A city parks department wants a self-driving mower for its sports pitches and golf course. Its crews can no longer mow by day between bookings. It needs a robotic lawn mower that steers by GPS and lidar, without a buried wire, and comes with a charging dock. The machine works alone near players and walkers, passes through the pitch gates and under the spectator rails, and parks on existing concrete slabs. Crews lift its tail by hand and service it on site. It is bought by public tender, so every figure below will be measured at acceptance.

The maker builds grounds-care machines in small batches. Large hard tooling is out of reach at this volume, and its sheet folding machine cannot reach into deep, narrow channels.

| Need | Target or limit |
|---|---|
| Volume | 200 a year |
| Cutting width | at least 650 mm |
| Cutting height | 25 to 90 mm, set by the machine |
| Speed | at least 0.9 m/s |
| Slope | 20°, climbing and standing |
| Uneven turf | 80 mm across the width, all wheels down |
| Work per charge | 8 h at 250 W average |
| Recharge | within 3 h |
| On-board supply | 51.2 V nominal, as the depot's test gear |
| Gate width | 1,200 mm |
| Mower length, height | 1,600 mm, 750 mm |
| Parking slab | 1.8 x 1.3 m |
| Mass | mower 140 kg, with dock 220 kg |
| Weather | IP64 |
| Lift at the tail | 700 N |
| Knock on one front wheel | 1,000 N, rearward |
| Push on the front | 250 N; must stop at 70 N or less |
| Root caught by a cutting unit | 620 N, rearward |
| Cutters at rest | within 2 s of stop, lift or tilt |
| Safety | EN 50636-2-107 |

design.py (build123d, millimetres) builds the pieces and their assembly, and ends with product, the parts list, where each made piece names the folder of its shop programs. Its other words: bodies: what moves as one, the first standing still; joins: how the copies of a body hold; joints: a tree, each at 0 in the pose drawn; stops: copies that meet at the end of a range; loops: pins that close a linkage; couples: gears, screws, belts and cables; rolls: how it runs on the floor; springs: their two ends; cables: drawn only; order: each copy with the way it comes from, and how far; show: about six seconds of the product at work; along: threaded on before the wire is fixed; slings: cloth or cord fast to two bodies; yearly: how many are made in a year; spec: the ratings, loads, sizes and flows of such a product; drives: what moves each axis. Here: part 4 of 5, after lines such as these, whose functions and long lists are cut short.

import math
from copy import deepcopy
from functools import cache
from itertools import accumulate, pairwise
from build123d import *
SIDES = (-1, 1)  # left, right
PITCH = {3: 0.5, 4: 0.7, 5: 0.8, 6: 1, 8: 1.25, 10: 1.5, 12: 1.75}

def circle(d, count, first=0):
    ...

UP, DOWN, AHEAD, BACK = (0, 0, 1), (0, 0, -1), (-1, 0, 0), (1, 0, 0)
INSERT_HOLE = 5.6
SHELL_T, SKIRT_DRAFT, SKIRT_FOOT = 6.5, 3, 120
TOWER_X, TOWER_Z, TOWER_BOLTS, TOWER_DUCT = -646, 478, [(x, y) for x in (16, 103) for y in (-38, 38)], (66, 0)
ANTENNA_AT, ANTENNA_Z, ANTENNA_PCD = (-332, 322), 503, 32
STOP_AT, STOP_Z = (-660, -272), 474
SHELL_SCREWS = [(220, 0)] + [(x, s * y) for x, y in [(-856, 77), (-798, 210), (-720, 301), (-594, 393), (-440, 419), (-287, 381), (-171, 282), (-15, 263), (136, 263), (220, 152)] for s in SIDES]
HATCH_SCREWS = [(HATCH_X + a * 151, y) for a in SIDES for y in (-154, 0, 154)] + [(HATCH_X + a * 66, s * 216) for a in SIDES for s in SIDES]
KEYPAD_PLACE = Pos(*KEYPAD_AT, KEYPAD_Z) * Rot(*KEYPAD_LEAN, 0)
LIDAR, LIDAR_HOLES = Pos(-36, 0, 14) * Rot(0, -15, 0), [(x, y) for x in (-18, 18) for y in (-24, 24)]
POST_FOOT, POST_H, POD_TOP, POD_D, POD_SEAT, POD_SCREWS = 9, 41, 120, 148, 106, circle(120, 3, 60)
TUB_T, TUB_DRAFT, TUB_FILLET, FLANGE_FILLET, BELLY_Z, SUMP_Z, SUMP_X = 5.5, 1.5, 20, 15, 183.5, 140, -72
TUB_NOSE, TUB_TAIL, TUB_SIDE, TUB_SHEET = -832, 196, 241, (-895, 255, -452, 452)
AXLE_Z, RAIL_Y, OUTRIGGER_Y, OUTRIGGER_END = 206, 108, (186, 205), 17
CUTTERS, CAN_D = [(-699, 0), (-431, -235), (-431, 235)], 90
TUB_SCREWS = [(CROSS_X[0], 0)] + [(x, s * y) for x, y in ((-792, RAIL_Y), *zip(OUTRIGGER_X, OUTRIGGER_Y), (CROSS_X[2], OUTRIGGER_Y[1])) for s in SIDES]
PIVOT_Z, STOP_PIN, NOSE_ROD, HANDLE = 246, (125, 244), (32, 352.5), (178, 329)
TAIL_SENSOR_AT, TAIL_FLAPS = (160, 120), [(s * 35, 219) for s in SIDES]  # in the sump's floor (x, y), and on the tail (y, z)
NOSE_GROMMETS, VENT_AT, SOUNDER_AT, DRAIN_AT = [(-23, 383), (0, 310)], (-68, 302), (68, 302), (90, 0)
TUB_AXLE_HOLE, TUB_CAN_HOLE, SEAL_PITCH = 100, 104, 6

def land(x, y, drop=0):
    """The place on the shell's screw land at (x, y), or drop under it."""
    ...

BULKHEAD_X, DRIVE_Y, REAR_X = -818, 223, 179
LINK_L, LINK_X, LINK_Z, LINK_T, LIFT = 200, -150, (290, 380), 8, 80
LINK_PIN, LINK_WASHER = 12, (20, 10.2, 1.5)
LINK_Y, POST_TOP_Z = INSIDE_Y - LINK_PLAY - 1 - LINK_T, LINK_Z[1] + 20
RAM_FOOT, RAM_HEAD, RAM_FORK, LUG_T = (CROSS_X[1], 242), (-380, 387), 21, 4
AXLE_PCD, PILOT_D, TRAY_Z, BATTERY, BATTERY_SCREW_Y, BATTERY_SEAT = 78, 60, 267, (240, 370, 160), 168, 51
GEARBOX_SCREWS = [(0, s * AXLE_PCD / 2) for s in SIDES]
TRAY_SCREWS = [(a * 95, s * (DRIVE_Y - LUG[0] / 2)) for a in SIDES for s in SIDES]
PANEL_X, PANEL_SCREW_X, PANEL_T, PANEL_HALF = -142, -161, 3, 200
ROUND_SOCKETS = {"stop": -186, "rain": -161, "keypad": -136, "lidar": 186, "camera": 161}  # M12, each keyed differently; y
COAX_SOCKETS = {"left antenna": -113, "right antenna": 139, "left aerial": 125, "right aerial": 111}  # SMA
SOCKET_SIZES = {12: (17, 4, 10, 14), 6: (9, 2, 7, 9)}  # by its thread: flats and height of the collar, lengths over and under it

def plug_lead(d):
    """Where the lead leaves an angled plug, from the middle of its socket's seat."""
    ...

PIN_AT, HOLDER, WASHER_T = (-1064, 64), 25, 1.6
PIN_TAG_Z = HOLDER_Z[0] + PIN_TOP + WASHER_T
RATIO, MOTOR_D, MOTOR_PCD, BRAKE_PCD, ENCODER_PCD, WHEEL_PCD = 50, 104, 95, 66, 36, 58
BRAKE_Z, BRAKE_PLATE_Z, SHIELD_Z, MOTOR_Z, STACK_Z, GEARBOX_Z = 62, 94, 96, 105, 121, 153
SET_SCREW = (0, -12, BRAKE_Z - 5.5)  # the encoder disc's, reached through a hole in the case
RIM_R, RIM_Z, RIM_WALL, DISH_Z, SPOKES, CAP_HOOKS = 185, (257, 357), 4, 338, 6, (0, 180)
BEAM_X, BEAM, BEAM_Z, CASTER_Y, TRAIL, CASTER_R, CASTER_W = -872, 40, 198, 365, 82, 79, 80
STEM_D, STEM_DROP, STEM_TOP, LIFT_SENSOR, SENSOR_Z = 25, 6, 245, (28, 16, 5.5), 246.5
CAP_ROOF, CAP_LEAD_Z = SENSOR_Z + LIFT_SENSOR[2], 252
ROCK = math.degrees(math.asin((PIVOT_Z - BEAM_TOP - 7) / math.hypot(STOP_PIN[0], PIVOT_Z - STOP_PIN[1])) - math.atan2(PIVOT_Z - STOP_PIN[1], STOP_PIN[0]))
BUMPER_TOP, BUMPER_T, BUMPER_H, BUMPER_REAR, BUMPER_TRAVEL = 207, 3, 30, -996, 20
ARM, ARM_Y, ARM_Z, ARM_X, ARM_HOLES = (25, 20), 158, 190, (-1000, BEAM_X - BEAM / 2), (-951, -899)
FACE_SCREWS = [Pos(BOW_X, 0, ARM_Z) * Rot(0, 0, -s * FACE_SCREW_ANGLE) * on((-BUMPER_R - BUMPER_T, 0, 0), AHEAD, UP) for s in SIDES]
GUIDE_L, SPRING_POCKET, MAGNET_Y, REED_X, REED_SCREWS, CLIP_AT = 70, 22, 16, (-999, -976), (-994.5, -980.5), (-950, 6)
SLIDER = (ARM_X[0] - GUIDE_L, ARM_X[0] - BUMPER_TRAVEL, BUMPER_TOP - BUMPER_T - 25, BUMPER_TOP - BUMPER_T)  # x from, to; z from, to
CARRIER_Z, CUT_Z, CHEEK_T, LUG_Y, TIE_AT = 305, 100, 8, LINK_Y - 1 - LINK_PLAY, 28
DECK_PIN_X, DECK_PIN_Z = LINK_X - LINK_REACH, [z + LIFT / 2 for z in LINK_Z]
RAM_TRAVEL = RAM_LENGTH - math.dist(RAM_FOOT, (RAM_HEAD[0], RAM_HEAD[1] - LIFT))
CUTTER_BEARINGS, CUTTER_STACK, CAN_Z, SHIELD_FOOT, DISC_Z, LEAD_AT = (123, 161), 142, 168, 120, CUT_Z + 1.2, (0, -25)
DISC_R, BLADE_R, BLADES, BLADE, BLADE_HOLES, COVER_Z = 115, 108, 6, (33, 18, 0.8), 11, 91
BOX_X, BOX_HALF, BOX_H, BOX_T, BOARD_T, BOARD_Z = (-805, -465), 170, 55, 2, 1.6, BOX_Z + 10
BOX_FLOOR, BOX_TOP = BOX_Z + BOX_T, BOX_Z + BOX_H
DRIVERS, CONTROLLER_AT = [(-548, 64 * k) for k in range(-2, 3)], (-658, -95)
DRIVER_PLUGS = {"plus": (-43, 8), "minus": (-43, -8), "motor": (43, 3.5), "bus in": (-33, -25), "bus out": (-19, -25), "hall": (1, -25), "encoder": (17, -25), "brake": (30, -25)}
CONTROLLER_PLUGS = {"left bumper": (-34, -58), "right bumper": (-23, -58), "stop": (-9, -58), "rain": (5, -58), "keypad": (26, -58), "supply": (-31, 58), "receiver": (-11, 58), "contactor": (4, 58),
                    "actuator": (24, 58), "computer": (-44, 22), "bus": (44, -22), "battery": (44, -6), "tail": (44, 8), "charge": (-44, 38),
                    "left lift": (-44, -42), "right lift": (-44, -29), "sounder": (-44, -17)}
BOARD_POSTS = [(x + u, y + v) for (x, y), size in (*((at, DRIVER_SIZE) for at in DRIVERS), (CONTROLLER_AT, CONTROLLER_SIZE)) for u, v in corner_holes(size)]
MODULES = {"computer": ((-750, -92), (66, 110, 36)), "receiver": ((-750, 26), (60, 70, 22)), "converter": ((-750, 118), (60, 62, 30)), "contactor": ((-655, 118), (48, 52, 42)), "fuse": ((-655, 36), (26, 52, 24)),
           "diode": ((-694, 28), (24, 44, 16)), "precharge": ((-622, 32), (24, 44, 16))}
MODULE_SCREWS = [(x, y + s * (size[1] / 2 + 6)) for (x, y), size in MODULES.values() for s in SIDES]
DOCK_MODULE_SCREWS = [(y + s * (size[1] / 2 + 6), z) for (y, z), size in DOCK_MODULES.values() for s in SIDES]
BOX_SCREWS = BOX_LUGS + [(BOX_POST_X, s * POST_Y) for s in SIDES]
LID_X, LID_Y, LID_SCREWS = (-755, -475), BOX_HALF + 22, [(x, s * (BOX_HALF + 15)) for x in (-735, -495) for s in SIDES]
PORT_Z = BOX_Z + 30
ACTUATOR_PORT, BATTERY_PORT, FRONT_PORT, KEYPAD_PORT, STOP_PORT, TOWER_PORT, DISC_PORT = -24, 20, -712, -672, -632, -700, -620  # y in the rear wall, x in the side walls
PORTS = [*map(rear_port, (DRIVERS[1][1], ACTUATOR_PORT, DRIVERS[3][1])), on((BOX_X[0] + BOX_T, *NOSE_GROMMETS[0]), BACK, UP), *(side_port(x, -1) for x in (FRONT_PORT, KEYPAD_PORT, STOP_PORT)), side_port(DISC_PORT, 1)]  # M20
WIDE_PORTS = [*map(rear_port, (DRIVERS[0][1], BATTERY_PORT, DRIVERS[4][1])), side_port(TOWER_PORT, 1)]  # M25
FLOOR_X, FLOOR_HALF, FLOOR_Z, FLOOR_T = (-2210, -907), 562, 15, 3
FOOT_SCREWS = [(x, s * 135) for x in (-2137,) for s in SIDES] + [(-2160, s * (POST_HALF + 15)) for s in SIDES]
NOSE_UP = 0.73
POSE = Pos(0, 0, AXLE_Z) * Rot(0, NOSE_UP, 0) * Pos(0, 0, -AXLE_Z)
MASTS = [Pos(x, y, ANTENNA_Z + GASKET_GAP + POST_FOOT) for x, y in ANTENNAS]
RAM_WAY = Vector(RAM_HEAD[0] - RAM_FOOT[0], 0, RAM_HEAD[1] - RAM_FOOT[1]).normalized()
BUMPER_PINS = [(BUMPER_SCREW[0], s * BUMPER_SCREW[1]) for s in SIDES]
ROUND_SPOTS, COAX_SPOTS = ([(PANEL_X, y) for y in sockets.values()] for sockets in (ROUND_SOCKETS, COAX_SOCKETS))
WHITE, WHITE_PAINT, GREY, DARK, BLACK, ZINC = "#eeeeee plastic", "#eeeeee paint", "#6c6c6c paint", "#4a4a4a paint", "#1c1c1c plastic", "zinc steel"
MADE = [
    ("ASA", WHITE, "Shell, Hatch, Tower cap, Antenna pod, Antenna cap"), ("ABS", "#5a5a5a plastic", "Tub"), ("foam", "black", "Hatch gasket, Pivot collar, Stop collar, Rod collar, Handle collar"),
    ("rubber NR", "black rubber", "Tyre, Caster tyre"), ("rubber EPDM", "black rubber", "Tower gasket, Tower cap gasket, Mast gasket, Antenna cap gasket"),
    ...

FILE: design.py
STANDARD = {
    "ISO4762 M3x8": "Lidar screw", "ISO4762 M3x20": "Encoder screw", "ISO4026 M3x8": "Set screw", "ISO4762 M4x10": "Face screw", "ISO4762 M4x12": "Disc screw", "ISO4762 M4x16": "Caster hub screw", "ISO4762 M4x20": "Shield screw", "ISO4762 M4x45": "Brake screw",
    "ISO4762 M4x65": "Mast screw", "ISO4762 M5x12": "Spindle screw", "ISO4762 M5x16": "Gearbox screw", "ISO4762 M5x65": "Motor screw", "ROD M5x160": "Tie rod", "ISO4762 M6x10": "Head screw",
    "ISO4762 M6x16": "Nose rod screw", "ISO4762 M6x35": "Axle screw", "ISO4762 M6x60": "Battery screw", "ISO4762 M8x20": "Handle screw", "ISO4762 M8x45": "Stop pin screw", "ISO4762 M10x20": "Pivot screw",
    "ISO4762 M10x25": "Hub screw", "ISO7380 M5x12": "Box screw, Tray screw, Panel screw", "ISO7380 M5x16": "Tower screw", "ISO7380 M5x30": "Shell screw", "ISO7380 M6x12": "Ramp screw",
    "ISO7380 M6x20": "Bumper screw, Foot screw", "ISO7380 M6x25": "Tub screw", "ISO7380 M6x16": "Terminal screw", "ISO7380 M6x35": "Holder screw", "ISO7380 M8x20": "Wheel screw", "ISO10642 M3x10": "Magnet screw", "ISO10642 M5x16": "Hatch screw",
    "ISO10642 M4x16": "Dock magnet screw", "TAPPING 2.9x13": "Dock switch screw",
    "ISO7045 M3x6": "Board screw, Clip screw", "ISO7045 M3x8": "Camera screw", "ISO7045 M3x10": "Reed screw", "ISO7045 M4x8": "Module screw, Post screw, Contact bolt", "ISO4017 M12x110": "Caster bolt",
    "TAPPING 3.5x13": "Antenna cap screw, Cover screw, Contact screw", "TAPPING 3.5x16": "Nose screw", "TAPPING 4.2x32": "Tower cap screw",
    "ISO10511 M4": "Caster hub nut, Contact nut, Face nut", "ISO7040 M5": "Actuator nut, Tie nut", "ISO7040 M6": "Mount nut", "ISO7040 M12": "Caster nut", "CLINCH M4": "Box nut, Post nut", "CLINCH M6": "Tray nut", "STANDOFF M3x10": "Standoff",
    "ORING 43x2": "Cap O-ring", "NYLON M4": "Mast washer", "NYLON M5": "Shell washer, Tower washer",
    "BEARING 6001": "Caster bearing inner, Caster bearing outer", "BEARING 6002": "Rotor bearing inner, Rotor bearing outer, Spindle bearing inner, Spindle bearing outer",
    "BEARING 6005": "Swivel bearing inner, Swivel bearing outer", "BEARING 6205": "Axle bearing inner, Axle bearing outer"}  # all bearings are 2RS, and their seals aren't drawn
# Screws without a lock nut have a thread-locking patch, which also seals those that pass through the hull; the faces of cutter shields,
# housings, cans, can tops and seal sleeves get a film of liquid gasket. Neither is drawn or listed as a join


def thread(d, z0, z1, spots=((0, 0),), male=False, pitch=None):
    return [{"male": male, "d": d, "pitch": pitch or PITCH[d], "from": [x, y, z0], "to": [x, y, z1]} for x, y in spots]


def unit(name, grams, material="steel", finish=ZINC, threads=None):
    return {"bought": name, "grams": grams, "material": material, "finish": finish, **({"threads": threads} if threads else {})}


WHEEL_SET, CUTTER_SET = "frameless brushless motor 48 V, 85 x 13, 1.4 N m at 9.2 A, Hall sensors", "frameless brushless motor 48 V, 70 x 10, 0.75 N m at 7.2 A, 0.47 ohm, 0.8 mH, Hall sensors"
GEARBOX, BRAKE, ENCODER = "planetary gearbox 90, 50:1, hollow output 25", "spring-applied brake 2 N m, 48 V, bore 10, 76 x 34, with friction plate and hand release", "incremental encoder kit 44, bore 8, 5 V, open collector, 1024 lines"
RAM, SCANNER = "lead screw linear actuator 12 V 3 A, 1500 N, 6 mm/s, stroke 50, with end switches and position feedback", "360 degree dome lidar 12 V 7 W, Ethernet"
PANEL, STOP = "membrane keypad with display, 5 V, self-adhesive", "emergency stop button 22 mm, 30 mm head, twist release, 2 NC, unibody, with panel gasket"
BOUGHT = {
    "Battery": unit("LiFePO4 battery pack 51.2 V 40 Ah with protection, 60 A fuse, thermistor, gauge on CAN, on/off input and plug", 18000, "aluminium", "black paint"),
    "Wheel stator": unit(WHEEL_SET, 164, finish="steel"), "Wheel windings": unit(WHEEL_SET, 168, "copper", "copper"), "Wheel rotor": unit(WHEEL_SET, 120, finish="steel"),
    "Cutter stator": unit(CUTTER_SET, 89, finish="steel"), "Cutter windings": unit(CUTTER_SET, 103, "copper", "copper"), "Cutter rotor": unit(CUTTER_SET, 72, finish="steel"),
    "Gearbox": unit(GEARBOX, 2100, finish="blackened steel", threads=thread(5, GEARBOX_Z, GEARBOX_Z + 10, circle(MOTOR_PCD, 4, 45)) + thread(6, DRIVE_Y, DRIVE_Y - 14, circle(AXLE_PCD, 6))
                    + thread(5, DRIVE_Y, DRIVE_Y - 12, GEARBOX_SCREWS)),
    "Gearbox input": unit(GEARBOX, 55, finish="steel"), "Gearbox output": unit(GEARBOX, 540, finish="steel"),
    "Brake": unit(BRAKE, 600, threads=thread(3, BRAKE_Z, BRAKE_Z + 6, circle(ENCODER_PCD, 2))), "Brake disc": unit(BRAKE, 53, finish="blackened steel"),
    "Brake plate": unit(BRAKE, 61, finish="steel"),
    "Encoder": unit(ENCODER, 25, "PBT", BLACK),
    "Encoder disc": unit(ENCODER, 8, "aluminium", "aluminium", [{"male": False, "d": 3, "pitch": 0.5, "from": list(SET_SCREW), "to": [0, -4, SET_SCREW[2]]}]),
    "Actuator": unit(RAM, 673, "aluminium", "aluminium"), "Actuator rod": unit(RAM, 217, finish="stainless steel"),
    "Lidar": unit(SCANNER, 245, "aluminium", "#b4b4b4 paint", thread(3, 0, 5, LIDAR_HOLES)), "Lidar dome": unit(SCANNER, 20, "PC", "#101a38 plastic"),
    "Camera": unit("colour camera module 5 V, sealed, USB", 35, "aluminium", BLACK), "Radio aerial": unit("blade aerial, 4G or Wi-Fi, self-adhesive on a metal base", 8, "ABS", BLACK),
    "GNSS antenna": unit("multi-band GNSS antenna 94 x 24, active 5 V", 190, "ASA", WHITE),
    "Keypad": unit(PANEL, 28, "PET", "#dcdcdc plastic"), "Display": unit(PANEL, 3, "glass", BLACK),
    "Stop switch": unit(STOP, 22, "PA6", WHITE, thread(22, -1, -16, male=True, pitch=1)), "Stop button": unit(STOP, 8, "PA6", "#b8202a plastic"),
    "Stop nut": unit("panel nut M22 x 1", 2, "PA6", BLACK, thread(22, 0, -6, pitch=1)), "Panel nut": unit("panel nut M12 x 1.5", 1, "PA6", BLACK, thread(12, 0, -6, pitch=1.5)),
    "Rain sensor": unit("rain sensor 5 V, two pins, M12 with O-ring", 9, "PA6", "#c8c8c8 plastic", thread(12, 0, -16, male=True, pitch=1.5)),
    "Vent": unit("membrane vent M12 with O-ring, IP68", 2, "PA6", BLACK, thread(12, 0, -12, male=True, pitch=1.5)),
    "Drain": unit(f"push-in duckbill drain valve, hole 12.5, wall {TUB_T}", 1.5, "rubber EPDM", "black"),

    "Axle seal": unit(f"push-in lip grommet, hole {TUB_AXLE_HOLE}, wall {TUB_T}, for a pipe of 92", 14, "rubber EPDM", "black"),
    "Lidar seal": unit("rubber sleeve grommet, hole 22, for a plug of 16", 3, "rubber EPDM", "black"), "Camera seal": unit("rubber sleeve grommet, hole 15, for a lens of 12", 0.5, "rubber EPDM", "black"),
    "Bellows": unit("round bellows of coated fabric, cuff 90, flange 136, 25 to 150 long", 60, "fabric", "black"),
    "Bellows clamp": unit("worm drive hose clip 80 to 100, 9 wide, stainless", 27, "stainless steel", "stainless steel"),
    "Lift sensor": unit("inductive proximity sensor 12 V, flat housing 28 x 16, reach 4, NPN open collector, normally open, IP67", 6, "PBT", BLACK),
    "Tail sensor": unit("ultrasonic proximity sensor 12 V, M18 with O-ring, 30 to 400 mm, NPN open collector, normally open, IP67", 22, "PBT", BLACK, thread(18, 0, 40, male=True, pitch=1)),
    "Tail sensor nut": unit("panel nut M18 x 1", 2, "PA6", BLACK, thread(18, 0, -6, pitch=1)), "Wall nut": unit("panel nut M22 x 1", 2, "PA6", BLACK, thread(22, 0, -6, pitch=1)),
    "Sounder": unit("panel sounder 12 V 20 mA, 90 dB, M22 with gasket", 12, "PA6", BLACK, thread(22, 0, -20, male=True, pitch=1)),
    "Main switch": unit("key switch 24 V 1 A behind a sealed flap, M22 with gasket", 40, "PA6", BLACK, thread(22, 0, -24, male=True, pitch=1)),
    "Service socket": unit("USB panel socket behind a sealed flap, M22 with gasket", 28, "PA6", BLACK, thread(22, 0, -24, male=True, pitch=1)),
    **{name: piece for kind, size, d, pitch, grams in (("Round", "M12, keyed", 12, 1, 16), ("Coax", "SMA", 6, 0.7, 4)) for _, collar, over, under in [SOCKET_SIZES[d]] for name, piece in (
        (kind + " socket", unit(f"panel socket {size}, with lead", grams, "brass", "nickel", thread(d, 0, -under, male=True, pitch=pitch) + thread(d, collar, collar + over, male=True, pitch=pitch))),
        (kind + " socket nut", unit(f"nut of a panel socket {size}", grams / 4, "brass", "nickel", thread(d, 0, -6, pitch=pitch))),
        (kind + " plug", unit(f"angled plug {size}, shielded, crimped onto its lead", grams, "brass", "nickel", thread(d, collar + 1, collar + over + 0.5, pitch=pitch))))},
    **{name: unit(f"heat-set insert M4 x 8, 6.3 over the knurl, hole {INSERT_HOLE}", 0.9, "brass", "brass", thread(4, 0, -8)) for name in ("Pod insert", "Blade insert")},
    **{name: unit("wave washer 26.5 x 31 x 0.3 for a 6002 bearing, free height 3, 60 N", 0.5, "spring steel", "blackened steel") for name in ("Rotor wave washer", "Spindle wave washer")},
    "Pin tag": unit("crimp ring tag M6 for 6 mm2, tinned copper", 3, "copper", "tin"), "Contact tag": unit("crimp ring tag M4 for 6 mm2, tinned copper", 2, "copper", "tin"),
    "Pin spring washer": unit("conical spring washer to DIN 6796, M6, stainless", 1.4, finish="stainless steel"), "Contact spring washer": unit("conical spring washer to DIN 6796, M4, stainless", 0.4, finish="stainless steel"),
    "Terminal washer": unit("large washer M6, 18 x 1.6, tinned brass", 3, "brass", "tin"), "Dock magnet": unit("countersunk neodymium pot magnet 20 x 6 for M4", 12, finish="nickel"),
    "Dock switch": unit("sealed reed switch 200 V 0.5 A, normally open, flat housing 23 x 14 x 6", 4, "PBT", BLACK),
    "Dock contactor": unit("sealed DC contactor 80 V 50 A with potted leads, coil 60 V 2 W with suppressor and a 0.5 A fuse", 230, "PA6", BLACK),
    "Dock fuse": unit("fuse 25 A 80 V in a sealed holder with leads", 50, "PA6", BLACK),
    "Wide gland": unit("cable gland M25 x 1.5, thread 8 long, with multi-hole insert", 17, "PA6", BLACK, thread(25, 0, -8, male=True, pitch=1.5)),
    "Wide gland nut": unit("panel nut M25 x 1.5", 3, "PA6", BLACK, thread(25, 0, -6, pitch=1.5)),
    "Reed switch": unit("sealed reed switch 24 V 0.25 A, normally closed, flat housing 23 x 14 x 6", 4, "PBT", BLACK),
    "Magnet": unit("countersunk neodymium ring magnet 10 x 3 for M3", 1.4, finish="nickel"), "Lead clip": unit("P-clip for a 3 mm cable, M3, nylon", 0.3, "PA6", BLACK),
    "Computer": unit("navigation computer 12 V 15 W with 4G and Wi-Fi modem", 350, "aluminium", "black paint"), "RTK receiver": unit("two-antenna RTK receiver 5 V 2 W", 90, "aluminium", "aluminium"),
    "Converter": unit("DC converter 48 V to 12 V 120 W with a 5 A fuse at its input", 200, "aluminium", "aluminium"), "Contactor": unit("DC contactor 80 A, 12 V coil", 190, "PA6", BLACK),
    "Fuse": unit("bolt-down fuse 40 A 70 V in its holder", 45, "PA6", BLACK), "Charge diode": unit("ideal diode module 70 V 30 A with back-to-back MOSFETs, a 25 A fuse, an enable input and a sense lead", 35, "PA6", BLACK),
    "Precharge module": unit("potted precharge module 70 V, 22 ohm, fused, with leads; its isolated 12 V input is passed on to the contactor's coil after 0.2 s", 30, "PA6", BLACK),
    "Rubber mount": unit("rubber buffer mount 20 x 20 M6, stud 18 mm and tapped hole", 20, "rubber", "black", thread(6, 0, -18, male=True) + thread(6, 20, 14)),
    "Flange tape": unit("self-adhesive foam tape 6 x 6", 18, "foam", "black"),
    **{name: unit(f"cable gland M20 x 1.5, thread {length} long, with multi-hole insert", 11, "PA6", BLACK, thread(20, 0, -length, male=True, pitch=1.5)) for name, length in
       (("Box gland", 8), ("Deck gland", 12), ("Shelf gland", 12))},
    **{name: unit("panel nut M20 x 1.5", 2, "PA6", BLACK, thread(20, 0, -6, pitch=1.5)) for name in ("Box gland nut", "Deck gland nut", "Shelf gland nut", "Socket nut")},
    **{name: unit(f"push-in membrane cable seal, hole {hole}, wall {t}, pierced for {leads}", 3, "rubber EPDM", "black") for name, hole, t, leads in
       (("Charge lead seal", 20, TUB_T, "two 5 mm cables"), ("Bumper lead seal", 20, TUB_T, "four 3 mm cables"), ("Duct seal", 22, SHELL_T, "four cables"), ("Antenna lead seal", 12.5, SHELL_T, "a 3 mm cable"))},
    "Charger socket": unit("sealed DC socket 60 V 25 A, two poles, M20", 18, "PA6", BLACK, thread(20, 0, -14, male=True, pitch=1.5)),
    "Shaft seal": unit("rotary shaft seal 35 x 52 x 7, type A, nbr", 14, "rubber NBR", "black"),
    "Rivet nut": unit("blind rivet nut M5, spacer head 4 high, sheet 3-5.5, steel", 3.4, threads=thread(5, -9, -14.5)),
    "Frame nut": unit("blind rivet nut M6, reduced head, sheet 0.5-3, steel", 3.4, threads=thread(6, -7.4, -13.9)), "Hatch nut": unit("blind self-clinching nut M5, closed end", 2.6, threads=thread(5, -0.9, 9)),
    "Tub washer": unit("bonded sealing washer 6.7 x 19 x 3, zinc steel with EPDM", 2.6), "Axle washer": unit("bonded sealing washer 6.7 x 11 x 1, zinc steel with NBR", 0.4),
    "Holder washer": unit("large or penny washer ISO7093 M6, 18 x 1.6, zinc steel", 2.8),
    "Spindle washer": unit("thick washer DIN 7349 M5, 15 x 2, zinc steel", 2.4), "Pivot washer": unit("penny washer M10, 40 x 2.5, zinc steel", 23),
    **{name: unit(f"round-ended shaft key {size} to DIN 6885", grams, finish="steel") for name, size, grams in
       (("Brake key", "3 x 3 x 10", 0.7), ("Rotor key", "4 x 4 x 10", 1.2), ("Spindle key", "4 x 4 x 10", 1.2), ("Axle key", "8 x 7 x 25", 10))},
    **{name: unit("retaining ring for a 25 shaft, to DIN 471", 1.9, "spring steel", "blackened steel") for name in ("Axle circlip", "Stem circlip")},
    "Pivot bush": unit("flanged plain bush 30 x 34 x 26, flange 42, wrapped bronze, greased", 54, "bronze", "bronze"), "Link bush": unit("flanged plain bush 10 x 12 x 7, flange 18, plastic", 0.6, "plastic", "#d8d0a0 plastic"),
    **{name: unit(f"shoulder screw ISO7379 10 x {length}, M8", grams, threads=thread(8, 0, -13, male=True)) for name, length, grams in (("Link pin", LINK_PIN, 22), ("Deck pin", LINK_PIN, 22), ("Bumper guide", GUIDE_L, 58))},
    "Link washer": unit("thrust washer 10 x 20 x 1.5, plastic", 0.5, "plastic", "#d8d0a0 plastic"), "Actuator pin": unit("shoulder screw ISO7379 6 x 30, M5", 11, threads=thread(5, 0, -9.5, male=True)),
    "Blade screw": unit("mower blade screw M4 x 7, shoulder 6 x 1.2, thread-locked", 1.8, finish="stainless steel", threads=thread(4, 0, -7, male=True))}
pieces = {**{name: {"folder": name.lower().replace(" ", "_"), "material": material, "finish": finish} for material, finish, names in MADE for name in names.split(", ")},
          **{name: {"bought": size} for size, names in STANDARD.items() for name in names.split(", ")}, **BOUGHT}
for name in ("Contact", "Rotor wave washer", "Spindle wave washer"):
    pieces[name]["flexible"] = True
for name in ("Shell screw", "Hatch screw", "Bumper screw", "Terminal screw", "Contact bolt", "Contact screw"):
    pieces[name]["finish"] = "stainless steel"

# ---------------------------------------------------------------- order of assembly, with the body of each copy and its joins
bodies, joins, used = {"chassis": []}, [], {}


def point(*p):
    return [round(v, 3) + 0 for v in (POSE * Pos(*p)).position]


def way(v):
    return [round(c, 6) + 0 for c in Vector(v).normalized().rotate(Axis.Y, NOSE_UP)]


def latest(name, back=0):
    return f"{name}-{used[name] - back}"


def take(name, count=1, body="chassis", **held):
    """The next copies of a piece for a body; weld="Rail" joins each to the latest rail, or to the copies that are listed."""
    used[name] = used.get(name, 0) + count
    copies = [latest(name, count - 1 - k) for k in range(count)]
    bodies.setdefault(body, []).extend(copies)
    for how, others in held.items():
        joins.extend([copy, other, how] for copy in copies for other in ([latest(others)] if isinstance(others, str) else others))
    return copies


def each(how, copies, others):
    joins.extend([copy, other, how] for copy, other in zip(copies, others))
    return copies


def put(start, travel, *copies, turn=way):
    return [{"put": sum(copies, []), "from": list(turn(start)), "travel": travel}]


def led(copies, *moves):
    return [{"put": copies, "path": [[round(c * Vector(move).length, 3) for c in way(move)] for move in moves]}]


def first(*copies):
    return [{"put": sum(copies, [])}]


def group(name, *steps):
    """What is built aside; the second of the two results puts it in."""
    return [{"group": name, "steps": sum(steps, [])}], ["@" + name]


def side_way(s):
    return (0, s, 0)


def bearing(name, inner, outer, shaft=None, seat=None):
    return take(name + " bearing inner", 1, inner, **({"press": shaft} if shaft else {})) + take(name + " bearing outer", 1, outer, **({"press": seat} if seat else {}))


def normal(place):
    return tuple(place.z_axis.direction)


def pinned(name, s, body="chassis"):
    """A link's pin gets its thrust washer, and goes in from the side s."""
    steps, pin = group(f"{name.lower()} {used.get(name, 0) + 1}", first(take(name, 1, body)), put(side_way(-s), 30, take("Link washer", 1, body)))
    return steps + put(side_way(s), 30, pin)


HANDS = (("left", -1), ("right", 1))
rails = take("Rail", 2)
order = first(rails) + put(UP, 60, take("Cross tube", 2, weld=rails), take("Rear tube", weld=rails), outriggers := each("weld", take("Front outrigger", 2) + take("Rear outrigger", 2), rails * 2))
order += put(AHEAD, 40, take("Bulkhead", weld=rails))
order += put(UP, 200, take("Pivot bar", weld=rails + ["Bulkhead-1"])) + put(UP, 180, take("Lug", 2, weld="Bulkhead"), each("weld", take("Box post", 2), rails), take("Link post", 2, weld="Rear tube"), take("Actuator foot", 2, weld="Cross tube"))
for _, s in HANDS:
    order += put(side_way(s), 40, take("Drive plate", weld="Rear tube"))
plates = ["Drive plate-1", "Drive plate-2"]
order += put(BACK, 40, take("Rear plate", weld=plates)) + put(UP, 140, each("weld", take("Lug", len(TRAY_SCREWS)), plates * 2))
order += put(DOWN, 20, each("crimp", take("Frame nut", len(TUB_SCREWS)), ["Cross tube-1", *rails, *outriggers, "Rear tube-1", "Rear tube-1"]))

for hand, s in HANDS:  # the motor is stacked onto its gearbox, and the unit goes into the frame from above
    out, inward, rotor = side_way(s), side_way(-s), hand + " rotor"
    shaft = take("Rotor shaft", 1, rotor)
    case = take("Gearbox") + take("Gearbox input", 1, rotor) + take("Gearbox output", 1, hand + " wheel")
    housing, shield = take("Motor housing"), take("End shield")
    steps, shafted = group(hand + " rotor shaft", first(shaft), put(inward, 80, take("Wheel rotor", 1, rotor, glue=shaft)), put(inward, 70, bearing("Rotor", rotor, "chassis", shaft)),
                           put(out, 50, bearing("Rotor", rotor, "chassis", shaft)), put((-s, 0, 0), 30, take("Rotor key", 1, rotor, press=shaft), take("Brake key", 1, rotor, press=shaft)))
    more, drive = group(hand + " drive", first(case), put(inward, 30, housing), put(inward, 60, take("Wheel stator", glue=housing), take("Wheel windings")), put(inward, 60, take("Rotor wave washer")),
                        put(inward, 140, shafted), put(inward, 70, shield), put(inward, 120, take("Motor screw", 4)), put(inward, 60, take("Brake"), take("Brake disc", 1, rotor), take("Brake plate")),
                        put(inward, 60, take("Brake screw", 3)),
                        put(inward, 30, take("Encoder"), take("Encoder disc", 1, rotor)), put(inward, 40, take("Encoder screw", 2)), put(DOWN, 30, take("Set screw", 1, rotor)))
    order += steps + more + led(drive, (0, -6 * s, 0), (0, 0, 260)) + put(out, 30, take("Gearbox screw", 2))
steps, tray = group("tray", first(take("Battery tray")), put(DOWN, 20, take("Tray nut", 2, press="Battery tray")))
order += steps + put(UP, 140, tray) + put(UP, 140, take("Tray screw", len(TRAY_SCREWS)))

steps, tub = group("tub", first(take("Tub")), *(put(normal(land(x, y)), 30, take("Rivet nut", crimp="Tub")) for x, y in SHELL_SCREWS), put(UP, 320, bellows := take("Bellows", 3, "deck", glue="Tub"), take("Drain", press="Tub")),
                   put(BACK, 30, take("Pivot collar", glue="Tub"), take("Stop collar", 2, glue="Tub"), take("Rod collar", 2, glue="Tub")), put(AHEAD, 30, take("Handle collar", 2, glue="Tub")),
                   put(UP, 30, take("Flange tape", glue="Tub")), put(AHEAD, 30, take("Charge lead seal", press="Tub"), take("Bumper lead seal", press="Tub")), put(AHEAD, 30, take("Vent")), put(BACK, 30, take("Panel nut")),
                   put(DOWN, 60, take("Tail sensor")), put(UP, 360, take("Tail sensor nut")))
order += steps + put(DOWN, 380, tub) + put(DOWN, 20, take("Tub washer", len(TUB_SCREWS))) + put(DOWN, 40, take("Tub screw", len(TUB_SCREWS)))
order += put(AHEAD, 40, take("Sounder")) + put(BACK, 40, take("Wall nut")) + put(BACK, 40, take("Main switch"), take("Service socket")) + led(take("Wall nut", 2), (-115, 0, 0), (0, 0, 200))
order += put(BACK, 60, take("Handle")) + put(AHEAD, 30, take("Handle screw", 2))
order += put(AHEAD, 60, take("Pivot pin"), take("Stop pin", 2), take("Nose rod", 2)) + put(BACK, 20, take("Pivot washer"))
order += put(BACK, 60, take("Pivot screw"), take("Stop pin screw", 2), take("Nose rod screw", 2))
steps, holder = group("charge pins", first(take("Pin holder")), put(DOWN, 40, take("Charge pin", 2, press="Pin holder"), take("Dock magnet")), put(DOWN, 30, take("Dock magnet screw")),
                      *(put(UP, 30, take(name, 2)) for name in ("Terminal washer", "Pin tag", "Pin spring washer", "Terminal screw")))
order += steps + put(AHEAD, 40, holder) + put(AHEAD, 20, take("Holder washer", 2)) + put(AHEAD, 40, take("Holder screw", 2))

links = take("Link", 2, "lower links")
steps, linked = group("lower links", first(links), put(UP, 40, take("Link tube", 1, "lower links", weld=links)),
                      *(put(side_way(w * s), 20, take("Link bush", 1, "lower links", press=[link])) for link, s in zip(links, SIDES) for w in (1, -1)))
order += steps + put(UP, 160, linked) + pinned("Link pin", 1) + pinned("Link pin", -1)
for hand, s in HANDS:
    link = take("Link", 1, hand + " link")
    steps, linked = group(hand + " link", first(link), *(put(side_way(w * s), 20, take("Link bush", 1, hand + " link", press=link)) for w in (1, -1)))
    order += steps + put(UP, 60, linked) + pinned("Link pin", -s)
steps, carrier = group("carrier", first(take("Carrier", 1, "deck")), put(UP, 30, take("Deck cheek", 2, "deck", weld="Carrier"), take("Actuator lug", 2, "deck", weld="Carrier")),
                       put(UP, 140, take("Carrier tube", 1, "deck", weld=["Carrier-1", "Deck cheek-1", "Deck cheek-2"]), each("weld", take("Wing box", 2, "deck", weld="Carrier"), ["Deck cheek-1", "Deck cheek-2"])))
order += steps + put(UP, 60, each("clamp", take("Bellows clamp", 3, "deck"), bellows)) + put(UP, 160, carrier)
for _, s in HANDS * 2:
    order += pinned("Deck pin", s, "deck")
order += put(UP, 200, take("Actuator", 1, "actuator"), take("Actuator rod", 1, "actuator rod"))
for body in ("chassis", "deck"):
    order += put(side_way(1), 50, take("Actuator pin", 1, body)) + put(side_way(-1), 20, take("Actuator nut", 1, body))
steps, panel = group("socket panel", first(take("Socket panel")), put(UP, 30, take("Round socket", len(ROUND_SPOTS)), take("Coax socket", len(COAX_SPOTS))),
                     put(DOWN, 30, take("Round socket nut", len(ROUND_SPOTS)), take("Coax socket nut", len(COAX_SPOTS))))
order += steps + put(UP, 100, panel) + put(UP, 30, take("Panel screw", 2))

for hand, s in HANDS:
    out, inward, wheel = side_way(s), side_way(-s), hand + " wheel"
    housing, shaft = take("Axle housing"), take("Wheel shaft", 1, wheel)
    steps, axle = group(hand + " axle", first(housing), put(out, 120, shaft), put(inward, 60, bearing("Axle", wheel, "chassis", shaft)), put(inward, 50, take("Axle circlip", 1, wheel, snap=shaft)),
                        put(out, 70, bearing("Axle", wheel, "chassis", shaft)), put(out, 50, take("Seal sleeve", 1, wheel)), put(out, 50, take("Shaft seal", press=housing)),
                        put((-s, 0, 0), 60, take("Axle key", 2, wheel, press=shaft)))
    more, tyred = group(hand + " wheel", first(take("Rim", 1, wheel)), put(out, 110, take("Tyre", 1, wheel, glue="Rim")))
    order += steps + put(out, 30, take("Axle seal", press="Tub")) + put(out, 80, axle) + put(out, 60, take("Axle washer", 6)) + put(out, 90, take("Axle screw", 6)) + put(out, 50, take("Wheel hub", 1, wheel)) + put(out, 20, take("Hub washer", 1, wheel)) + put(out, 40, take("Hub screw", 1, wheel))
    order += more + put(out, 110, tyred) + put(out, 40, take("Clamp ring", 1, wheel)) + put(out, 50, take("Wheel screw", 6, wheel)) + put(out, 50, take("Hub cap", 1, wheel, snap="Rim"))

DISCS = ("middle disc", "left disc", "right disc")
for disc, cuff in zip(DISCS, bellows):
    spindle, housing, shield = take("Spindle", 1, disc), take("Cutter housing", 1, "deck"), take("Cutter shield", 1, "deck")
    steps, shafted = group(disc + " spindle", first(spindle), put(DOWN, 60, take("Cutter rotor", 1, disc, glue=spindle)), put(DOWN, 40, bearing("Spindle", disc, "deck", spindle)),
                           put(UP, 20, bearing("Spindle", disc, "deck", spindle)), put(BACK, 30, take("Spindle key", 1, disc, press=spindle)))
    top, topped = group(disc + " can top", first(can_top := take("Can top", 1, "deck")), put(UP, 50, take("Deck gland", 1, "deck")), put(DOWN, 20, take("Deck gland nut", 1, "deck")))
    more, motor = group(disc + " motor", first(housing), put(DOWN, 40, take("Cutter stator", 1, "deck", glue=housing), take("Cutter windings", 1, "deck")),
                        put(DOWN, 60, take("Spindle wave washer", 1, "deck")), put(DOWN, 60, shafted), put(DOWN, 40, shield), put(DOWN, 30, take("Guard", 2, "deck")), put(DOWN, 50, take("Shield screw", 4, "deck")), put(DOWN, 40, take("Disc hub", 1, disc)),
                        put(DOWN, 20, take("Spindle washer", 1, disc)), put(DOWN, 30, take("Spindle screw", 1, disc)), put(UP, 30, take("Tie rod", 3, "deck")),
                        put(UP, 160, take("Motor can", 1, "deck", glue=can_top, press=[cuff])), put(UP, 50, topped))
    order += steps + top + more + put(DOWN, 180, motor) + put(UP, 30, take("Tie nut", 3, "deck"))
    steps, bladed = group(disc, first(take("Disc", 1, disc)), put(DOWN, 20, take("Blade insert", BLADES, disc, press="Disc")),
                          put(DOWN, 20, *(take("Blade", 1, f"{disc} blade {k + 1}") for k in range(BLADES))), put(DOWN, 20, take("Blade screw", BLADES, disc)))
    order += steps + put(DOWN, 30, bladed) + put(DOWN, 30, take("Disc screw", 4, disc)) + put(DOWN, 20, take("Disc cover", 1, disc)) + put(DOWN, 30, take("Cover screw", 4, disc))

beam = take("Beam", 1, "front axle")
front = first(beam) + put(UP, 30, take("Pivot block", 1, "front axle", weld=beam))
for (hand, s), end in zip(HANDS, (AHEAD, BACK)):
    front += put(side_way(s), 40, take("Sleeve", 1, "front axle", weld=beam)) + put(UP, 50, take("Gusset", 1, "front axle", weld=beam + [latest("Sleeve")]))
    front += put(AHEAD, 30, take("Bumper arm", 1, "front axle", weld=beam)) + put(UP, 30, take("Strut", 1, "front axle", weld=beam + [latest("Bumper arm")]))
front += put(AHEAD, 30, take("Pivot bush", 1, "front axle", press="Pivot block")) + put(BACK, 30, take("Pivot bush", 1, "front axle", press="Pivot block"))
for k, (hand, s) in enumerate(HANDS):
    out, inward, caster, wheel, sleeve = side_way(s), side_way(-s), hand + " stem", hand + " caster wheel", [f"Sleeve-{k + 1}"]
    hubs, fork = take("Caster hub", 2, wheel), take("Left fork", 1, caster) + take("Right fork", 1, caster, weld="Left fork")
    steps, wheeled = group(wheel, first(take("Caster tyre", 1, wheel)), put(out, 60, hubs[:1]), put(inward, 60, hubs[1:]), put(out, 60, take("Caster hub screw", 4, wheel)), put(inward, 60, take("Caster hub nut", 4, wheel)),
                           put(out, 30, bearing("Caster", caster, wheel, seat=hubs[:1])), put(inward, 80, take("Inner spacer", 1, caster)), put(inward, 30, bearing("Caster", caster, wheel, seat=hubs[1:])),
                           put(out, 20, take("Outer spacer", 1, caster)), put(inward, 20, take("Outer spacer", 1, caster)))
    more, forked = group(caster, first(fork[:1]), put(side_way(1), 20, fork[1:]), put(DOWN, 130, take("Fork plate", 1, caster, weld=fork)),
                         put(UP, 20, take("Stem", 1, caster, weld=fork + [latest("Fork plate")])), put(DOWN, 130, wheeled), put(out, 130, take("Caster bolt", 1, caster)), put(inward, 30, take("Caster nut", 1, caster)))
    order += steps + more
    front += put(DOWN, 30, bearing("Swivel", hand + " caster", "front axle", seat=sleeve)) + put(UP, 40, bearing("Swivel", hand + " caster", "front axle", seat=sleeve)) + put(DOWN, 100, forked)
    more, capped = group(hand + " sleeve cap", first(take("Sleeve cap", 1, "front axle", press=sleeve)),
                         put(DOWN, 20, take("Cap O-ring", 1, "front axle", press="Sleeve cap"), take("Lift sensor", 1, "front axle", glue="Sleeve cap")))
    front += put(UP, 30, take("Stem circlip", 1, caster, snap="Stem")) + put(UP, 20, capped)
    slid = hand + " slider"
    steps, slide = group(slid, first(take(slid.capitalize(), 1, slid)), put(BACK, 10, take("Magnet", 1, slid)), put(BACK, 20, take("Magnet screw", 1, slid)),
                         put(BACK, 40, take("Bumper spring", 1, "front axle")), put(AHEAD, 100, take("Bumper guide", 1, "front axle")))
    order += more + steps
    front += put(AHEAD, 30, slide) + put(inward, 20, take("Reed switch", 1, "front axle"), take("Lead clip", 1, "front axle")) + put(inward, 30, take("Reed screw", 2, "front axle"), take("Clip screw", 1, "front axle"))
steps, bar = group("bumper", first(take("Bumper top", 1, "bumper")), put(DOWN, 40, *(take(name, 1, "bumper", weld="Bumper top") for name in ("Bumper face", "Bumper back"))),
                   *(put(normal(place), 20, take("Face screw", 1, "bumper")) + put(normal(place * Rot(180, 0, 0)), 20, take("Face nut", 1, "bumper")) for place in FACE_SCREWS))
more, axle = group("front axle", front, put(UP, 80, bar), *(put(UP, 30, *(take(name, 1, hand + " slider") for hand, _ in HANDS)) for name in ("Bumper collar", "Bumper screw")))
order += steps + more + put(AHEAD, 300, axle) + put(AHEAD, 20, take("Pivot washer")) + put(AHEAD, 30, take("Pivot screw"))

steps, box = group("box", first(take("Electronics box")), put(DOWN, 20, take("Standoff", len(BOARD_POSTS), press="Electronics box"), take("Box nut", len(MODULE_SCREWS + LID_SCREWS), press="Electronics box")),
                   *(put(normal(port), 20, take(name)) + put(normal(port * Rot(180, 0, 0)), 20, take(name + " nut")) for name, ports in (("Box gland", PORTS), ("Wide gland", WIDE_PORTS)) for port in ports))
order += steps + put(UP, 150, box) + put(UP, 70, take("Box screw", len(BOX_SCREWS)))
order += put(UP, 70, take("Driver board", len(DRIVERS)), *map(take, ("Controller board", "Computer", "RTK receiver", "Converter", "Contactor", "Fuse", "Charge diode", "Precharge module")))
order += put(UP, 70, take("Board screw", len(BOARD_POSTS)), take("Module screw", len(MODULE_SCREWS))) + put(UP, 80, take("Box lid")) + put(UP, 30, take("Module screw", len(LID_SCREWS)))

steps, tower = group("tower", first(take("Tower")), put(LIDAR.x_axis.direction * -1, 60, take("Lidar seal", press="Tower")), put(AHEAD, 20, take("Camera seal", press="Tower")),
                     put(LIDAR.x_axis.direction * -1, 130, take("Lidar"), take("Lidar dome")), put(normal(LIDAR * Rot(180, 0, 0)), 40, take("Lidar screw", 4)),
                     led(take("Camera"), (0, 0, 0.3), (9, 0, 0), (0, 0, 50)), put(UP, 40, take("Camera screw", 2), take("Radio aerial", 2, glue="Tower")),
                     put(UP, 40, take("Tower cap gasket")), put(UP, 30, take("Tower cap")), put(DOWN, 45, take("Tower cap screw", 4)))
more, ledge = group("hatch frame", first(take("Hatch frame", glue=["Shell-1"])), put(DOWN, 20, take("Hatch nut", len(HATCH_SCREWS), crimp="Hatch frame")))
top = first(take("Shell")) + put(DOWN, 80, ledge) + put(UP, 30, take("Hatch gasket", glue="Hatch frame"), take("Duct seal", press="Shell"), take("Tower gasket")) + put(UP, 30, tower)
top += put(DOWN, 20, take("Tower washer", 4), take("Antenna lead seal", 2, press="Shell")) + put(DOWN, 30, take("Tower screw", 4))
order += steps + more
for hand, _ in HANDS:
    steps, pod = group(hand + " antenna", first(take("Antenna pod")), put(DOWN, 20, take("Pod insert", 3, press="Antenna pod")), put(UP, 30, take("GNSS antenna", glue="Antenna pod")),
                       put(UP, 30, take("Antenna cap gasket")), put(UP, 30, take("Antenna cap")), put(DOWN, 30, take("Antenna cap screw", 3)))
    order += steps
    top += put(UP, 20, take("Mast gasket")) + put(UP, 20, take("Antenna post")) + put(UP, 20, pod) + put(DOWN, 20, take("Mast washer", 3)) + put(DOWN, 80, take("Mast screw", 3))
top += put(normal(KEYPAD_PLACE), 20, take("Keypad", glue="Shell"), take("Display")) + put(UP, 60, take("Stop switch"), take("Stop button", 1, "stop button"), take("Rain sensor"))
steps, shell = group("shell", top, put(DOWN, 50, take("Stop nut"), take("Panel nut")))
order += steps + put(UP, 400, shell) + [step for x, y in SHELL_SCREWS for name in ("Shell washer", "Shell screw") for step in put(normal(land(x, y)), 30, take(name))]
order += led(take("Round plug", len(ROUND_SPOTS)) + take("Coax plug", len(COAX_SPOTS)), (0, 0, 14), (150, 0, 0), (0, 0, 100))
order += put(UP, 240, take("Battery")) + put(UP, 240, take("Battery screw", 2)) + put(UP, 20, take("Hatch")) + put(UP, 30, take("Hatch screw", len(HATCH_SCREWS)))


def lay(start, travel, *copies):
    return put(start, travel, *copies, turn=tuple)


def docked(name, count=1, **held):
    return take(name, count, "dock", **held)


ends = docked("End bar", 2)
steps, ramp = group("ramp", first(docked("Ramp")), lay(DOWN, 20, docked("Ramp rib", 4, weld="Ramp")), lay(AHEAD, 30, docked("Tongue", weld="Ramp")))
order += steps
leaves = []
for hand, s in HANDS[::-1]:
    steps, leaf = group(hand + " contact", first(docked("Contact")), *(lay(side_way(s), 20, docked(name)) for name in ("Contact tag", "Contact spring washer", "Contact bolt")), lay(side_way(-s), 20, docked("Contact nut")))
    order += steps
    leaves += lay(side_way(s), 20, leaf) + lay(side_way(s), 30, docked("Contact screw", 2))
steps, head = group("charge head", first(docked("Charge head")), lay(BACK, 20, docked("Head nose")), lay(BACK, 70, docked("Nose screw", 2)), leaves,
                    lay(DOWN, 20, docked("Rubber mount", 2)), lay(UP, 60, docked("Head screw", 2), docked("Dock switch")), lay(UP, 30, docked("Dock switch screw", 2)))
order += steps
steps, post = group("dock post", first(docked("Post foot")), lay(UP, 20, docked("Dock post", weld="Post foot")), lay(BACK, 80, docked("Shelf", weld="Dock post")),
                    lay(BACK, 260, ribs := docked("Shade rib", 2, weld=["Dock post-1", "Shelf-1"])), lay(BACK, 300, docked("Hood", weld="Dock post")),
                    lay(UP, 400, docked("Shade", weld=["Dock post-1", *ribs])), lay(AHEAD, 30, docked("Shade stay", weld="Shade")),
                    lay(BACK, 160, docked("Marker plate", glue="Shade")), lay(AHEAD, 30, docked("Charger socket")), lay(BACK, 30, docked("Socket nut")),
                    lay(AHEAD, 20, docked("Post nut", len(DOCK_MODULE_SCREWS), press="Dock post")), lay(BACK, 80, docked("Dock contactor"), docked("Dock fuse")), lay(BACK, 80, docked("Post screw", len(DOCK_MODULE_SCREWS))),
                    lay(DOWN, 20, docked("Shelf gland")), lay(UP, 20, docked("Shelf gland nut")), [{"put": head, "path": [[0, 0, 22], [280, 0, 0]]}], lay(DOWN, 30, docked("Mount nut", 2)))
more, dock = group("dock", first(ends), lay(UP, 30, bars := docked("Long bar", 4, weld=ends) + docked("Foot bar", weld=ends[:1])), lay(UP, 20, docked("Dock floor", weld=ends + bars)), lay(UP, 30, ramp),
                   lay(UP, 30, docked("Ramp screw", 2), docked("Guide rail", 2, weld="Dock floor"), docked("Wedge", weld="Dock floor"), halves := docked("Left stop", 2, weld="Dock floor")),
                   lay(UP, 30, each("weld", docked("Right stop", 2, weld="Dock floor"), halves)),
                   lay(UP, 30, post), [{"put": docked("Foot screw", len(FOOT_SCREWS)), "path": [[0, 0, 140], [300, 0, 0]]}])
order += steps + more + lay(AHEAD, 600, dock)


# ---------------------------------------------------------------- joints and drives
def joint(name, kind, base, place, axis, **words):
    return {"name": name, "type": kind, "on": base, "moves": name, "at": point(*place), "axis": way(axis), **words}


ACROSS = (0, 1, 0)
joints = [joint("front axle", "hinge", "chassis", (BEAM_X, 0, PIVOT_Z), BACK, range=[-round(ROCK, 2), round(ROCK, 2)], holds_by="load"),  # the ground under the casters sets it
          *(joint(hand + " slider", "slide", "front axle", (ARM_X[0], s * ARM_Y, ARM_Z), BACK, range=[0, BUMPER_TRAVEL]) for hand, s in HANDS),
          joint("bumper", "hinge", "left slider", (*BUMPER_PINS[0], SLIDER[3]), UP),
          joint("stop button", "slide", "chassis", (*STOP_AT, STOP_Z), DOWN, range=[0, 5], holds_by=["Stop switch-1", "Stop button-1"]),
          joint("actuator", "hinge", "chassis", (RAM_FOOT[0], 0, RAM_FOOT[1]), ACROSS),
          joint("actuator rod", "slide", "actuator", (RAM_HEAD[0], 0, RAM_HEAD[1]), RAM_WAY, range=[-round(RAM_TRAVEL, 1), 0]),
          joint("lower links", "hinge", "chassis", (LINK_X, 0, LINK_Z[0]), ACROSS), joint("deck", "hinge", "lower links", (DECK_PIN_X, 0, DECK_PIN_Z[0]), ACROSS),
          {"name": "dock", "type": "slide", "on": "chassis", "moves": "dock", "at": [FLOOR_X[1], 0, 0], "axis": list(AHEAD), "range": [0, 1000], "loose": True}]
loops = [{"between": ["actuator rod", "deck"], "at": point(RAM_HEAD[0], 0, RAM_HEAD[1]), "axis": way(ACROSS)},  # the deck hangs on this pin by the top of a slot, and can ride up off it
         {"between": ["bumper", "right slider"], "type": "slot", "at": point(*BUMPER_PINS[1], SLIDER[3]), "axis": way(UP), "along": way(ACROSS)}]
couples, drives = [], [{"joint": "actuator rod", "by": ["Actuator-1", "Actuator rod-1"], "rated": 1500, "peak": 1500, "speed": 6, "brake": True}]
for k, (hand, s) in enumerate(HANDS, 1):
    joints += [joint(hand + " wheel", "hinge", "chassis", (0, s * sum(RIM_Z) / 2, AXLE_Z), ACROSS), joint(hand + " rotor", "hinge", "chassis", (0, s * STACK_Z, AXLE_Z), ACROSS),
               joint(hand + " caster", "hinge", "front axle", (BEAM_X, s * CASTER_Y, BEAM_Z), UP),
               joint(hand + " stem", "slide", hand + " caster", (BEAM_X, s * CASTER_Y, BEAM_Z), DOWN, range=[0, STEM_DROP], holds_by="load"),  # the mower's weight keeps it up
               joint(hand + " caster wheel", "hinge", hand + " stem", (BEAM_X + TRAIL, s * CASTER_Y, CASTER_R), ACROSS),
               joint(hand + " link", "hinge", "chassis", (LINK_X, s * LINK_Y, LINK_Z[1]), ACROSS)]
    loops.append({"between": [hand + " link", "deck"], "at": point(DECK_PIN_X, s * LINK_Y, DECK_PIN_Z[1]), "axis": way(ACROSS)})
    couples.append({"follows": hand + " rotor", "drive": hand + " wheel", "ratio": RATIO, "between": [f"Gearbox input-{k}", f"Gearbox output-{k}"], "unit": True})
    drives.append({"joint": hand + " wheel", "by": [f"Wheel stator-{k}", f"Wheel rotor-{k}"], "rated": 64, "peak": 175, "speed": 288, "brake": True})  # 1.4 N m x 50 x 0.92, 2400 rpm
for k, (disc, (x, y)) in enumerate(zip(DISCS, CUTTERS), 1):
    joints += [joint(disc, "hinge", "deck", (x, y, CUTTER_STACK), UP),
               # The disc's speed swings the blades out, and a stone knocks them back
               *(joint(f"{disc} blade {n + 1}", "hinge", disc, (x + u, y + v, CUT_Z + 0.6), UP, holds_by="load") for n, (u, v) in enumerate(circle(2 * BLADE_R, BLADES)))]
    drives.append({"joint": disc, "by": [f"Cutter stator-{k}", f"Cutter rotor-{k}"], "rated": 0.75, "peak": 2.1, "speed": 18000})


# ---------------------------------------------------------------- cables
def cable(d, body, *route, colour="black", shift=(0, 0, 0)):
    """A cable from corner to corner, with bends of over three diameters. A body's name in the route takes over the corners that follow; shift is its place in a bundle."""
    corners, through, place, turn = [], [], *((lambda *p: [round(v, 2) for v in p], lambda v: [round(c, 4) for c in v]) if body == "dock" else (point, way))
    for item in route:
        body = item if isinstance(item, str) else body
        corners += [] if isinstance(item, str) else [(body, Vector(item) + (shift if isinstance(item, tuple) else (0, 0, 0)))]
    for k, (body, p) in enumerate(corners):
        arms = [(corners[n][1] - p, 0.49 if 0 < n < len(corners) - 1 else 0.95) for n in (k - 1, k + 1) if 0 <= n < len(corners)]
        cut = min(3.6 * d / math.tan(math.radians(arms[0][0].get_angle(arms[1][0])) / 2), *(share * arm.length for arm, share in arms)) if len(arms) == 2 else 0
        through += [[body, place(*(p + arm.normalized() * cut)), turn(arm.normalized() * (-1 if k and not n else 1))] for n, (arm, _) in enumerate(arms)]
    return {"d": d, "finish": colour + " rubber", "through": through}

def plug(board, name, z=PORT_Z + 3, lean=0):
    """The corner over a plug of a board, and the plug itself."""
    u, v = (CONTROLLER_PLUGS if board == CONTROLLER_AT else DRIVER_PLUGS)[name]
    return Vector(board[0] + u + lean, board[1] + v, z), Vector(board[0] + u, board[1] + v, BOARD_Z + BOARD_T)


def main(name, z=PORT_Z + 3):
    return plug(CONTROLLER_AT, name, z)


def stud(module, side):
    (x, y), (_, w, h) = MODULES[module]
    return Vector(x, y + side * w / 4, BOX_FLOOR + h)


def precharge_lead(a, b):
    """The corner over a lead of the precharge module, and where it leaves the module's top, on the sides a along x and b along y."""
    (x, y), (l, w, h) = MODULES["precharge"]
    root = Vector(x + a * l / 4, y + b * w / 4, BOX_FLOOR + h)
    return root + (0, 0, 12), root


def panel_end(name, under=False):
    """Where a lead leaves its plug on the socket panel, or its socket under it."""
    d, y = (12, ROUND_SOCKETS[name]) if name in ROUND_SOCKETS else (6, COAX_SOCKETS[name])
    return Vector(PANEL_X, y, POST_TOP_Z + PANEL_T) + ((0, 0, -SOCKET_SIZES[d][3]) if under else plug_lead(d))


def to_panel(name):
    return panel_end(name) + (-60, 0, 0), panel_end(name)


def from_panel(name, lane, port, u, v):
    """From a socket, along a lane (y, z) over the deck, and through a port in the box's side at its place u, v in the gland."""
    start, (y, z), s = panel_end(name, True), lane, math.copysign(1, lane[0])
    return (start, Vector(start.X, start.Y, z), Vector(-200, start.Y, z), Vector(-320, y, z), Vector(-500, y, z), Vector(port + u + 45, y + s * 32, PORT_Z + v),
            Vector(port + u, y + s * 32, PORT_Z + v), Vector(port + u, s * (BOX_HALF - 12), PORT_Z + v))


def from_tower(a, b):
    """Down the tower's duct and back under the shell; a and b are the cable's place in the bundle."""
    x = TOWER_X + TOWER_DUCT[0] + a
    return (x, b, TOWER_Z + 58), (x, b, 445 + a), (-470, b, 452 + a), (-330, 90 + 2 * b, 464 + a)


def from_mast(s):
    x, y = ANTENNA_AT[0], s * ANTENNA_AT[1]
    return (x, y, MASTS[0].position.Z + POD_SEAT), (x, y, 412), (-285, s * 190, 412)


def from_front(y, z, u, v, name):
    """Back from the bulkhead at its place y, z in the bundle, and round into the box's left wall at its place u, v in the gland."""
    return ((-785 + y, y, 310 + z), (-785 + y, -130, 322 + z), (FRONT_PORT + u - 12, -212 + v, 345 + z), (FRONT_PORT + u, -212 + v, PORT_Z - v), (FRONT_PORT + u, 12 - BOX_HALF, PORT_Z - v), *main(name, PORT_Z - v))


# Rails: 51.2 V from the battery through the 40 A fuse (30 A when it mows up 25 degrees); behind the contactor it feeds five drivers
#   (wheels 25 A peak each, discs 20 A peak each) and, by a 1 A fuse on each driver, both brake coils (0.3 A each). All five drivers are alike, so the discs' brake and encoder plugs stay empty.
#   The precharge module lies across the contactor and in its coil's lead: it fills the drivers' capacitors through its resistor before the contactor closes, and opens with it.
#   12 V, 10 A from the converter, ahead of the contactor: computer, lidar, contactor coil, controller and, by the controller's bridge, the actuator (3 A).
#   The controller passes it on, fused at 1 A, to the lift sensors, the sounder and the drivers' logic, which so stays alive when the contactor is open.
#   5 V and 3.3 V, 1 A, made on the controller: receiver, keypad, rain sensor.
#   58.4 V, 20 A from the dock's socket through its 25 A fuse and its contactor. The dock's contacts are dead until the mower's magnet closes the dock switch, which lies in the coil's lead,
#   over the last 10 mm of docking, when the pins already lie on them. On the mower the charge diode keeps the pins dead; the controller reads their voltage, and switches the charge on and off.
#   The mains charger is a sealed unit that lies apart and plugs into that socket, so the dock carries no mains; it is left out.
# By cable diameter. Wheel motor (7), Hall sensors (3), encoder (4) and brake (3): the outer drivers. Disc motors (6) and their Hall sensors (3): the three inner drivers.
# Actuator with feedback (6), keypad (4), rain sensor, bumper switches, both casters' lift sensors, tail sensor, sounder and charge diode (3 each): the controller.
# The battery reports charge, current and temperature to the controller by CAN (3), and the main switch (3) turns it off. The bus (4) joins the boards with CAN, 12 V and the run line.
# Lidar (6), camera (4), service socket (4) and radio aerials (1.5): the computer. GNSS antennas (3): the receiver. The shell's leads are tied to its underside, and part at the socket panel.
# The stop button (5) feeds the contactor's coil and the run line; its second contact goes to the controller, which also drops both when a lift sensor opens or the mower tilts.
#   Without the run line, gates on each driver short its motor and let its brake fall in, and gates on the controller stop the actuator, whatever the processors do.
#   A shorted disc motor draws 18 A and brakes with 0.34 to 0.94 N m: the disc stands within 1.6 s, its 127 J go into the windings, and nothing flows back into the bus.
MODULE_X, REAR_WALL, LEAD_Y = -720, BOX_X[1] - 16, ARM_Y - ARM[0] / 2 - 3
BATTERY_LEAD = [(-89, 32, 440), (-200, 32, 440), (-370, BATTERY_PORT, 440), (-420, BATTERY_PORT, PORT_Z), (-490, BATTERY_PORT, PORT_Z)]
cables = [cable(7, "chassis", *BATTERY_LEAD, (-540, 32, 410), *end, colour=colour, shift=(0, y, 0))
          for y, end, colour in ((-4.2, [(-620, 27, 410), stud("fuse", -1)], "red"), (4.2, plug(DRIVERS[3], "minus", 406, 12), "black"))]
cables += [cable(3, "chassis", *BATTERY_LEAD, (-540, -20, 406), *main("battery", 410), shift=(0, 0, 5.6)),
           cable(3, "chassis", (*TAIL_SENSOR_AT, SUMP_Z + 40), (*TAIL_SENSOR_AT, 205), (90, 22, 248), (-230, 40, 248), (-300, 48, 370), (-405, 40, PORT_Z - 5.6), (-425, BATTERY_PORT, PORT_Z - 5.6),
                 (-490, BATTERY_PORT, PORT_Z - 5.6), (-540, -14, 404), *main("tail", 406)),
           cable(3, "chassis", (TUB_TAIL - 23, *TAIL_FLAPS[0]), (140, *TAIL_FLAPS[0]), (90, -12, 245), (-114, -12, 245), (-114, -12, 440), (-70, -12, 440), (-70, 14, 440)),
           cable(4, "chassis", (TUB_TAIL - 23, *TAIL_FLAPS[1]), (140, *TAIL_FLAPS[1]), (90, 0, 238), (-120, 0, 238), (-200, -36, 245), (-235, -72, 250), (-270, -55, 385), (-400, -36, PORT_Z),
                 (-425, ACTUATOR_PORT + 3.7, PORT_Z), (-490, ACTUATOR_PORT + 3.7, PORT_Z), (-540, -26, 413), (-690, -104, 413), (-700, -110, 398), (-717, -110, 392))]
cables += [cable(6, "chassis", stud("fuse", 1), (-655, 76, 412), stud("contactor", -1) + (0, 0, 2), colour="red"),
           cable(6, "chassis", stud("contactor", 1), *plug(DRIVERS[4], "plus", 408, -18), colour="red"),
           cable(3, "chassis", stud("fuse", 1) + (0, 0, 1), (-676, 62, 400), (-700, 80, 385), (MODULE_X, 100, 385), colour="red"),
           cable(5, "chassis", stud("diode", 1), (-677, 44, 396), stud("fuse", 1), colour="red"),
           cable(3, "chassis", (-702, 6, 373), (-702, -12, 373), (-702, -34, 400), *main("charge", 400)),
           cable(3, "chassis", plug(DRIVERS[3], "minus")[1], (-612, 72, 392), (-690, 78, 380), (MODULE_X, 106, 380)),
           cable(4, "chassis", (MODULE_X, 124, 380), (-698, 112, 380), (-675, 70, 376), (-675, 0, 376), (-689, -20, 381), main("supply")[1] + (0, 0, 4), colour="red"),
           cable(3, "chassis", (MODULE_X, 114, 386), (-708, 100, 386), (-708, -30, 390), (-717, -42, 390), colour="red"),
           cable(3, "chassis", (-717, -73, 394), *main("computer", 394)), cable(3, "chassis", (MODULE_X, 0, 385), (-690, -4, 398), *main("receiver")),
           cable(3, "chassis", *main("contactor")[::-1], *precharge_lead(-1, -1)),
           cable(3, "chassis", *precharge_lead(1, 1)[::-1], (-622, 66, 398), (-623, 92, 389), (-631, 104, 385)),
           cable(3, "chassis", stud("fuse", 1) + (0, 0, 1), *precharge_lead(-1, 1), colour="red"),
           cable(3, "chassis", *precharge_lead(1, -1)[::-1], *plug(DRIVERS[2], "plus", 395, -4), colour="red"),
           cable(4, "chassis", *main("bus", 403)[::-1], *plug(DRIVERS[0], "bus in", 403))]
for a, b in zip(DRIVERS, DRIVERS[1:]):
    cables += [cable(d, "chassis", *plug(a, start, z, lean)[::-1], *plug(b, end, z, lean), colour=colour)
               for d, start, end, z, lean, colour in ((5, "plus", "plus", 398, -10, "red"), (5, "minus", "minus", 400, 3, "black"), (4, "bus out", "bus in", 394, 0, "black"))]
FRONT_GLAND = circle(8, 5)
for k, (s, driver, hand) in enumerate(zip(SIDES, DRIVERS[::4], ("left", "right"))):
    motor_lead = [(-44, 113, AXLE_Z), (-90, 113, AXLE_Z)]
    for d, start, y, z, name in ((7, motor_lead, 4, 0, "motor"), (3, motor_lead, -1.5, -5, "hall"), (4, [(-7, BRAKE_Z - 8, AXLE_Z + 25), (-80, BRAKE_Z - 8, AXLE_Z + 25), (-112, 118, 245)], -4, 0, "encoder"),
                                 (3, [(-38, BRAKE_Z + 6, AXLE_Z), (-70, BRAKE_Z + 6, AXLE_Z), (-105, 116, 255)], -1.5, 5, "brake")):
        route = [*(Vector(u, s * v, w) for u, v, w in start), *((x, s * (128 + y), height) for x, height in ((-140, 268), (-330, PORT_Z), (REAR_WALL, PORT_Z)))]
        end = [plug(driver, name)[1] + (4, 0, 4)] if name == "motor" else plug(driver, name)
        cables.append(cable(d, "chassis", *route, *end, shift=(0, 0, z)))
    (y, z), tag, seal = NOSE_GROMMETS[0], PIN_TAG_Z + 3.5, SEAL_PITCH / 2
    cables += [cable(5, "chassis", (PIN_AT[0] + 18, s * PIN_AT[1], tag), (-1010, s * PIN_AT[1], tag), (-900, y + s * seal, z), (-712, y + s * seal, z),
                     *([(-698, -2, 392), stud("diode", -1)] if s > 0 else [(-670, -16, z), (-615, -12, z + 3), plug(DRIVERS[2], "minus")[1] + (0, 0, 3)]), colour="red" if s > 0 else "black"),
               cable(3, "front axle", (REED_X[1], s * LEAD_Y, ARM_Z), (-925, s * LEAD_Y, ARM_Z), (-912, s * 150, 280), "chassis", (-875, s * seal, 310 + seal),
                     *from_front(s * seal, seal, *FRONT_GLAND[k], hand + " bumper")),
               cable(3, "front axle", (BEAM_X + 14, s * CASTER_Y, CAP_LEAD_Z), (BEAM_X + 42, s * CASTER_Y, CAP_LEAD_Z), (BEAM_X + 42, s * 325, BEAM_Z), (BEAM_X + 22, s * 290, BEAM_Z), (BEAM_X + 22, s * 165, BEAM_Z),
                     (BEAM_X + 20, s * 160, 280), "chassis", (-865, s * seal, 310 - seal), *from_front(s * seal, -seal, *FRONT_GLAND[k + 2], hand + " lift"))]
cables.append(cable(3, "chassis", (TUB_NOSE + 17, *SOUNDER_AT), (-776, *SOUNDER_AT), *from_front(9, 9, *FRONT_GLAND[4], "sounder")))
for (x, y), driver in zip(CUTTERS, (DRIVERS[2], DRIVERS[1], DRIVERS[3])):
    up_the_can, port = [(x, y + LEAD_AT[1], 158), (x, y + LEAD_AT[1], 210), (x, y, 260)], driver[1]
    onward = ([(x, y, 400), "chassis", (-380, 0.68 * y, 445), (-415, port, PORT_Z), (REAR_WALL, port, PORT_Z)] if port else
              [(x, y, 344), (-660, 110, 344), "chassis", (DISC_PORT, 250, 346), (DISC_PORT, 250, PORT_Z), (DISC_PORT, 150, PORT_Z), (-612, 6, 406), (-560, 3, 406)])
    cables += [cable(6, "deck", *up_the_can, *onward, plug(driver, "motor")[1] + (0, 0, 5), shift=(1.2, 1.2, 1.2)), cable(3, "deck", *up_the_can, *onward, *plug(driver, "hall"), shift=(-2.4, -2.4, -2.4))]
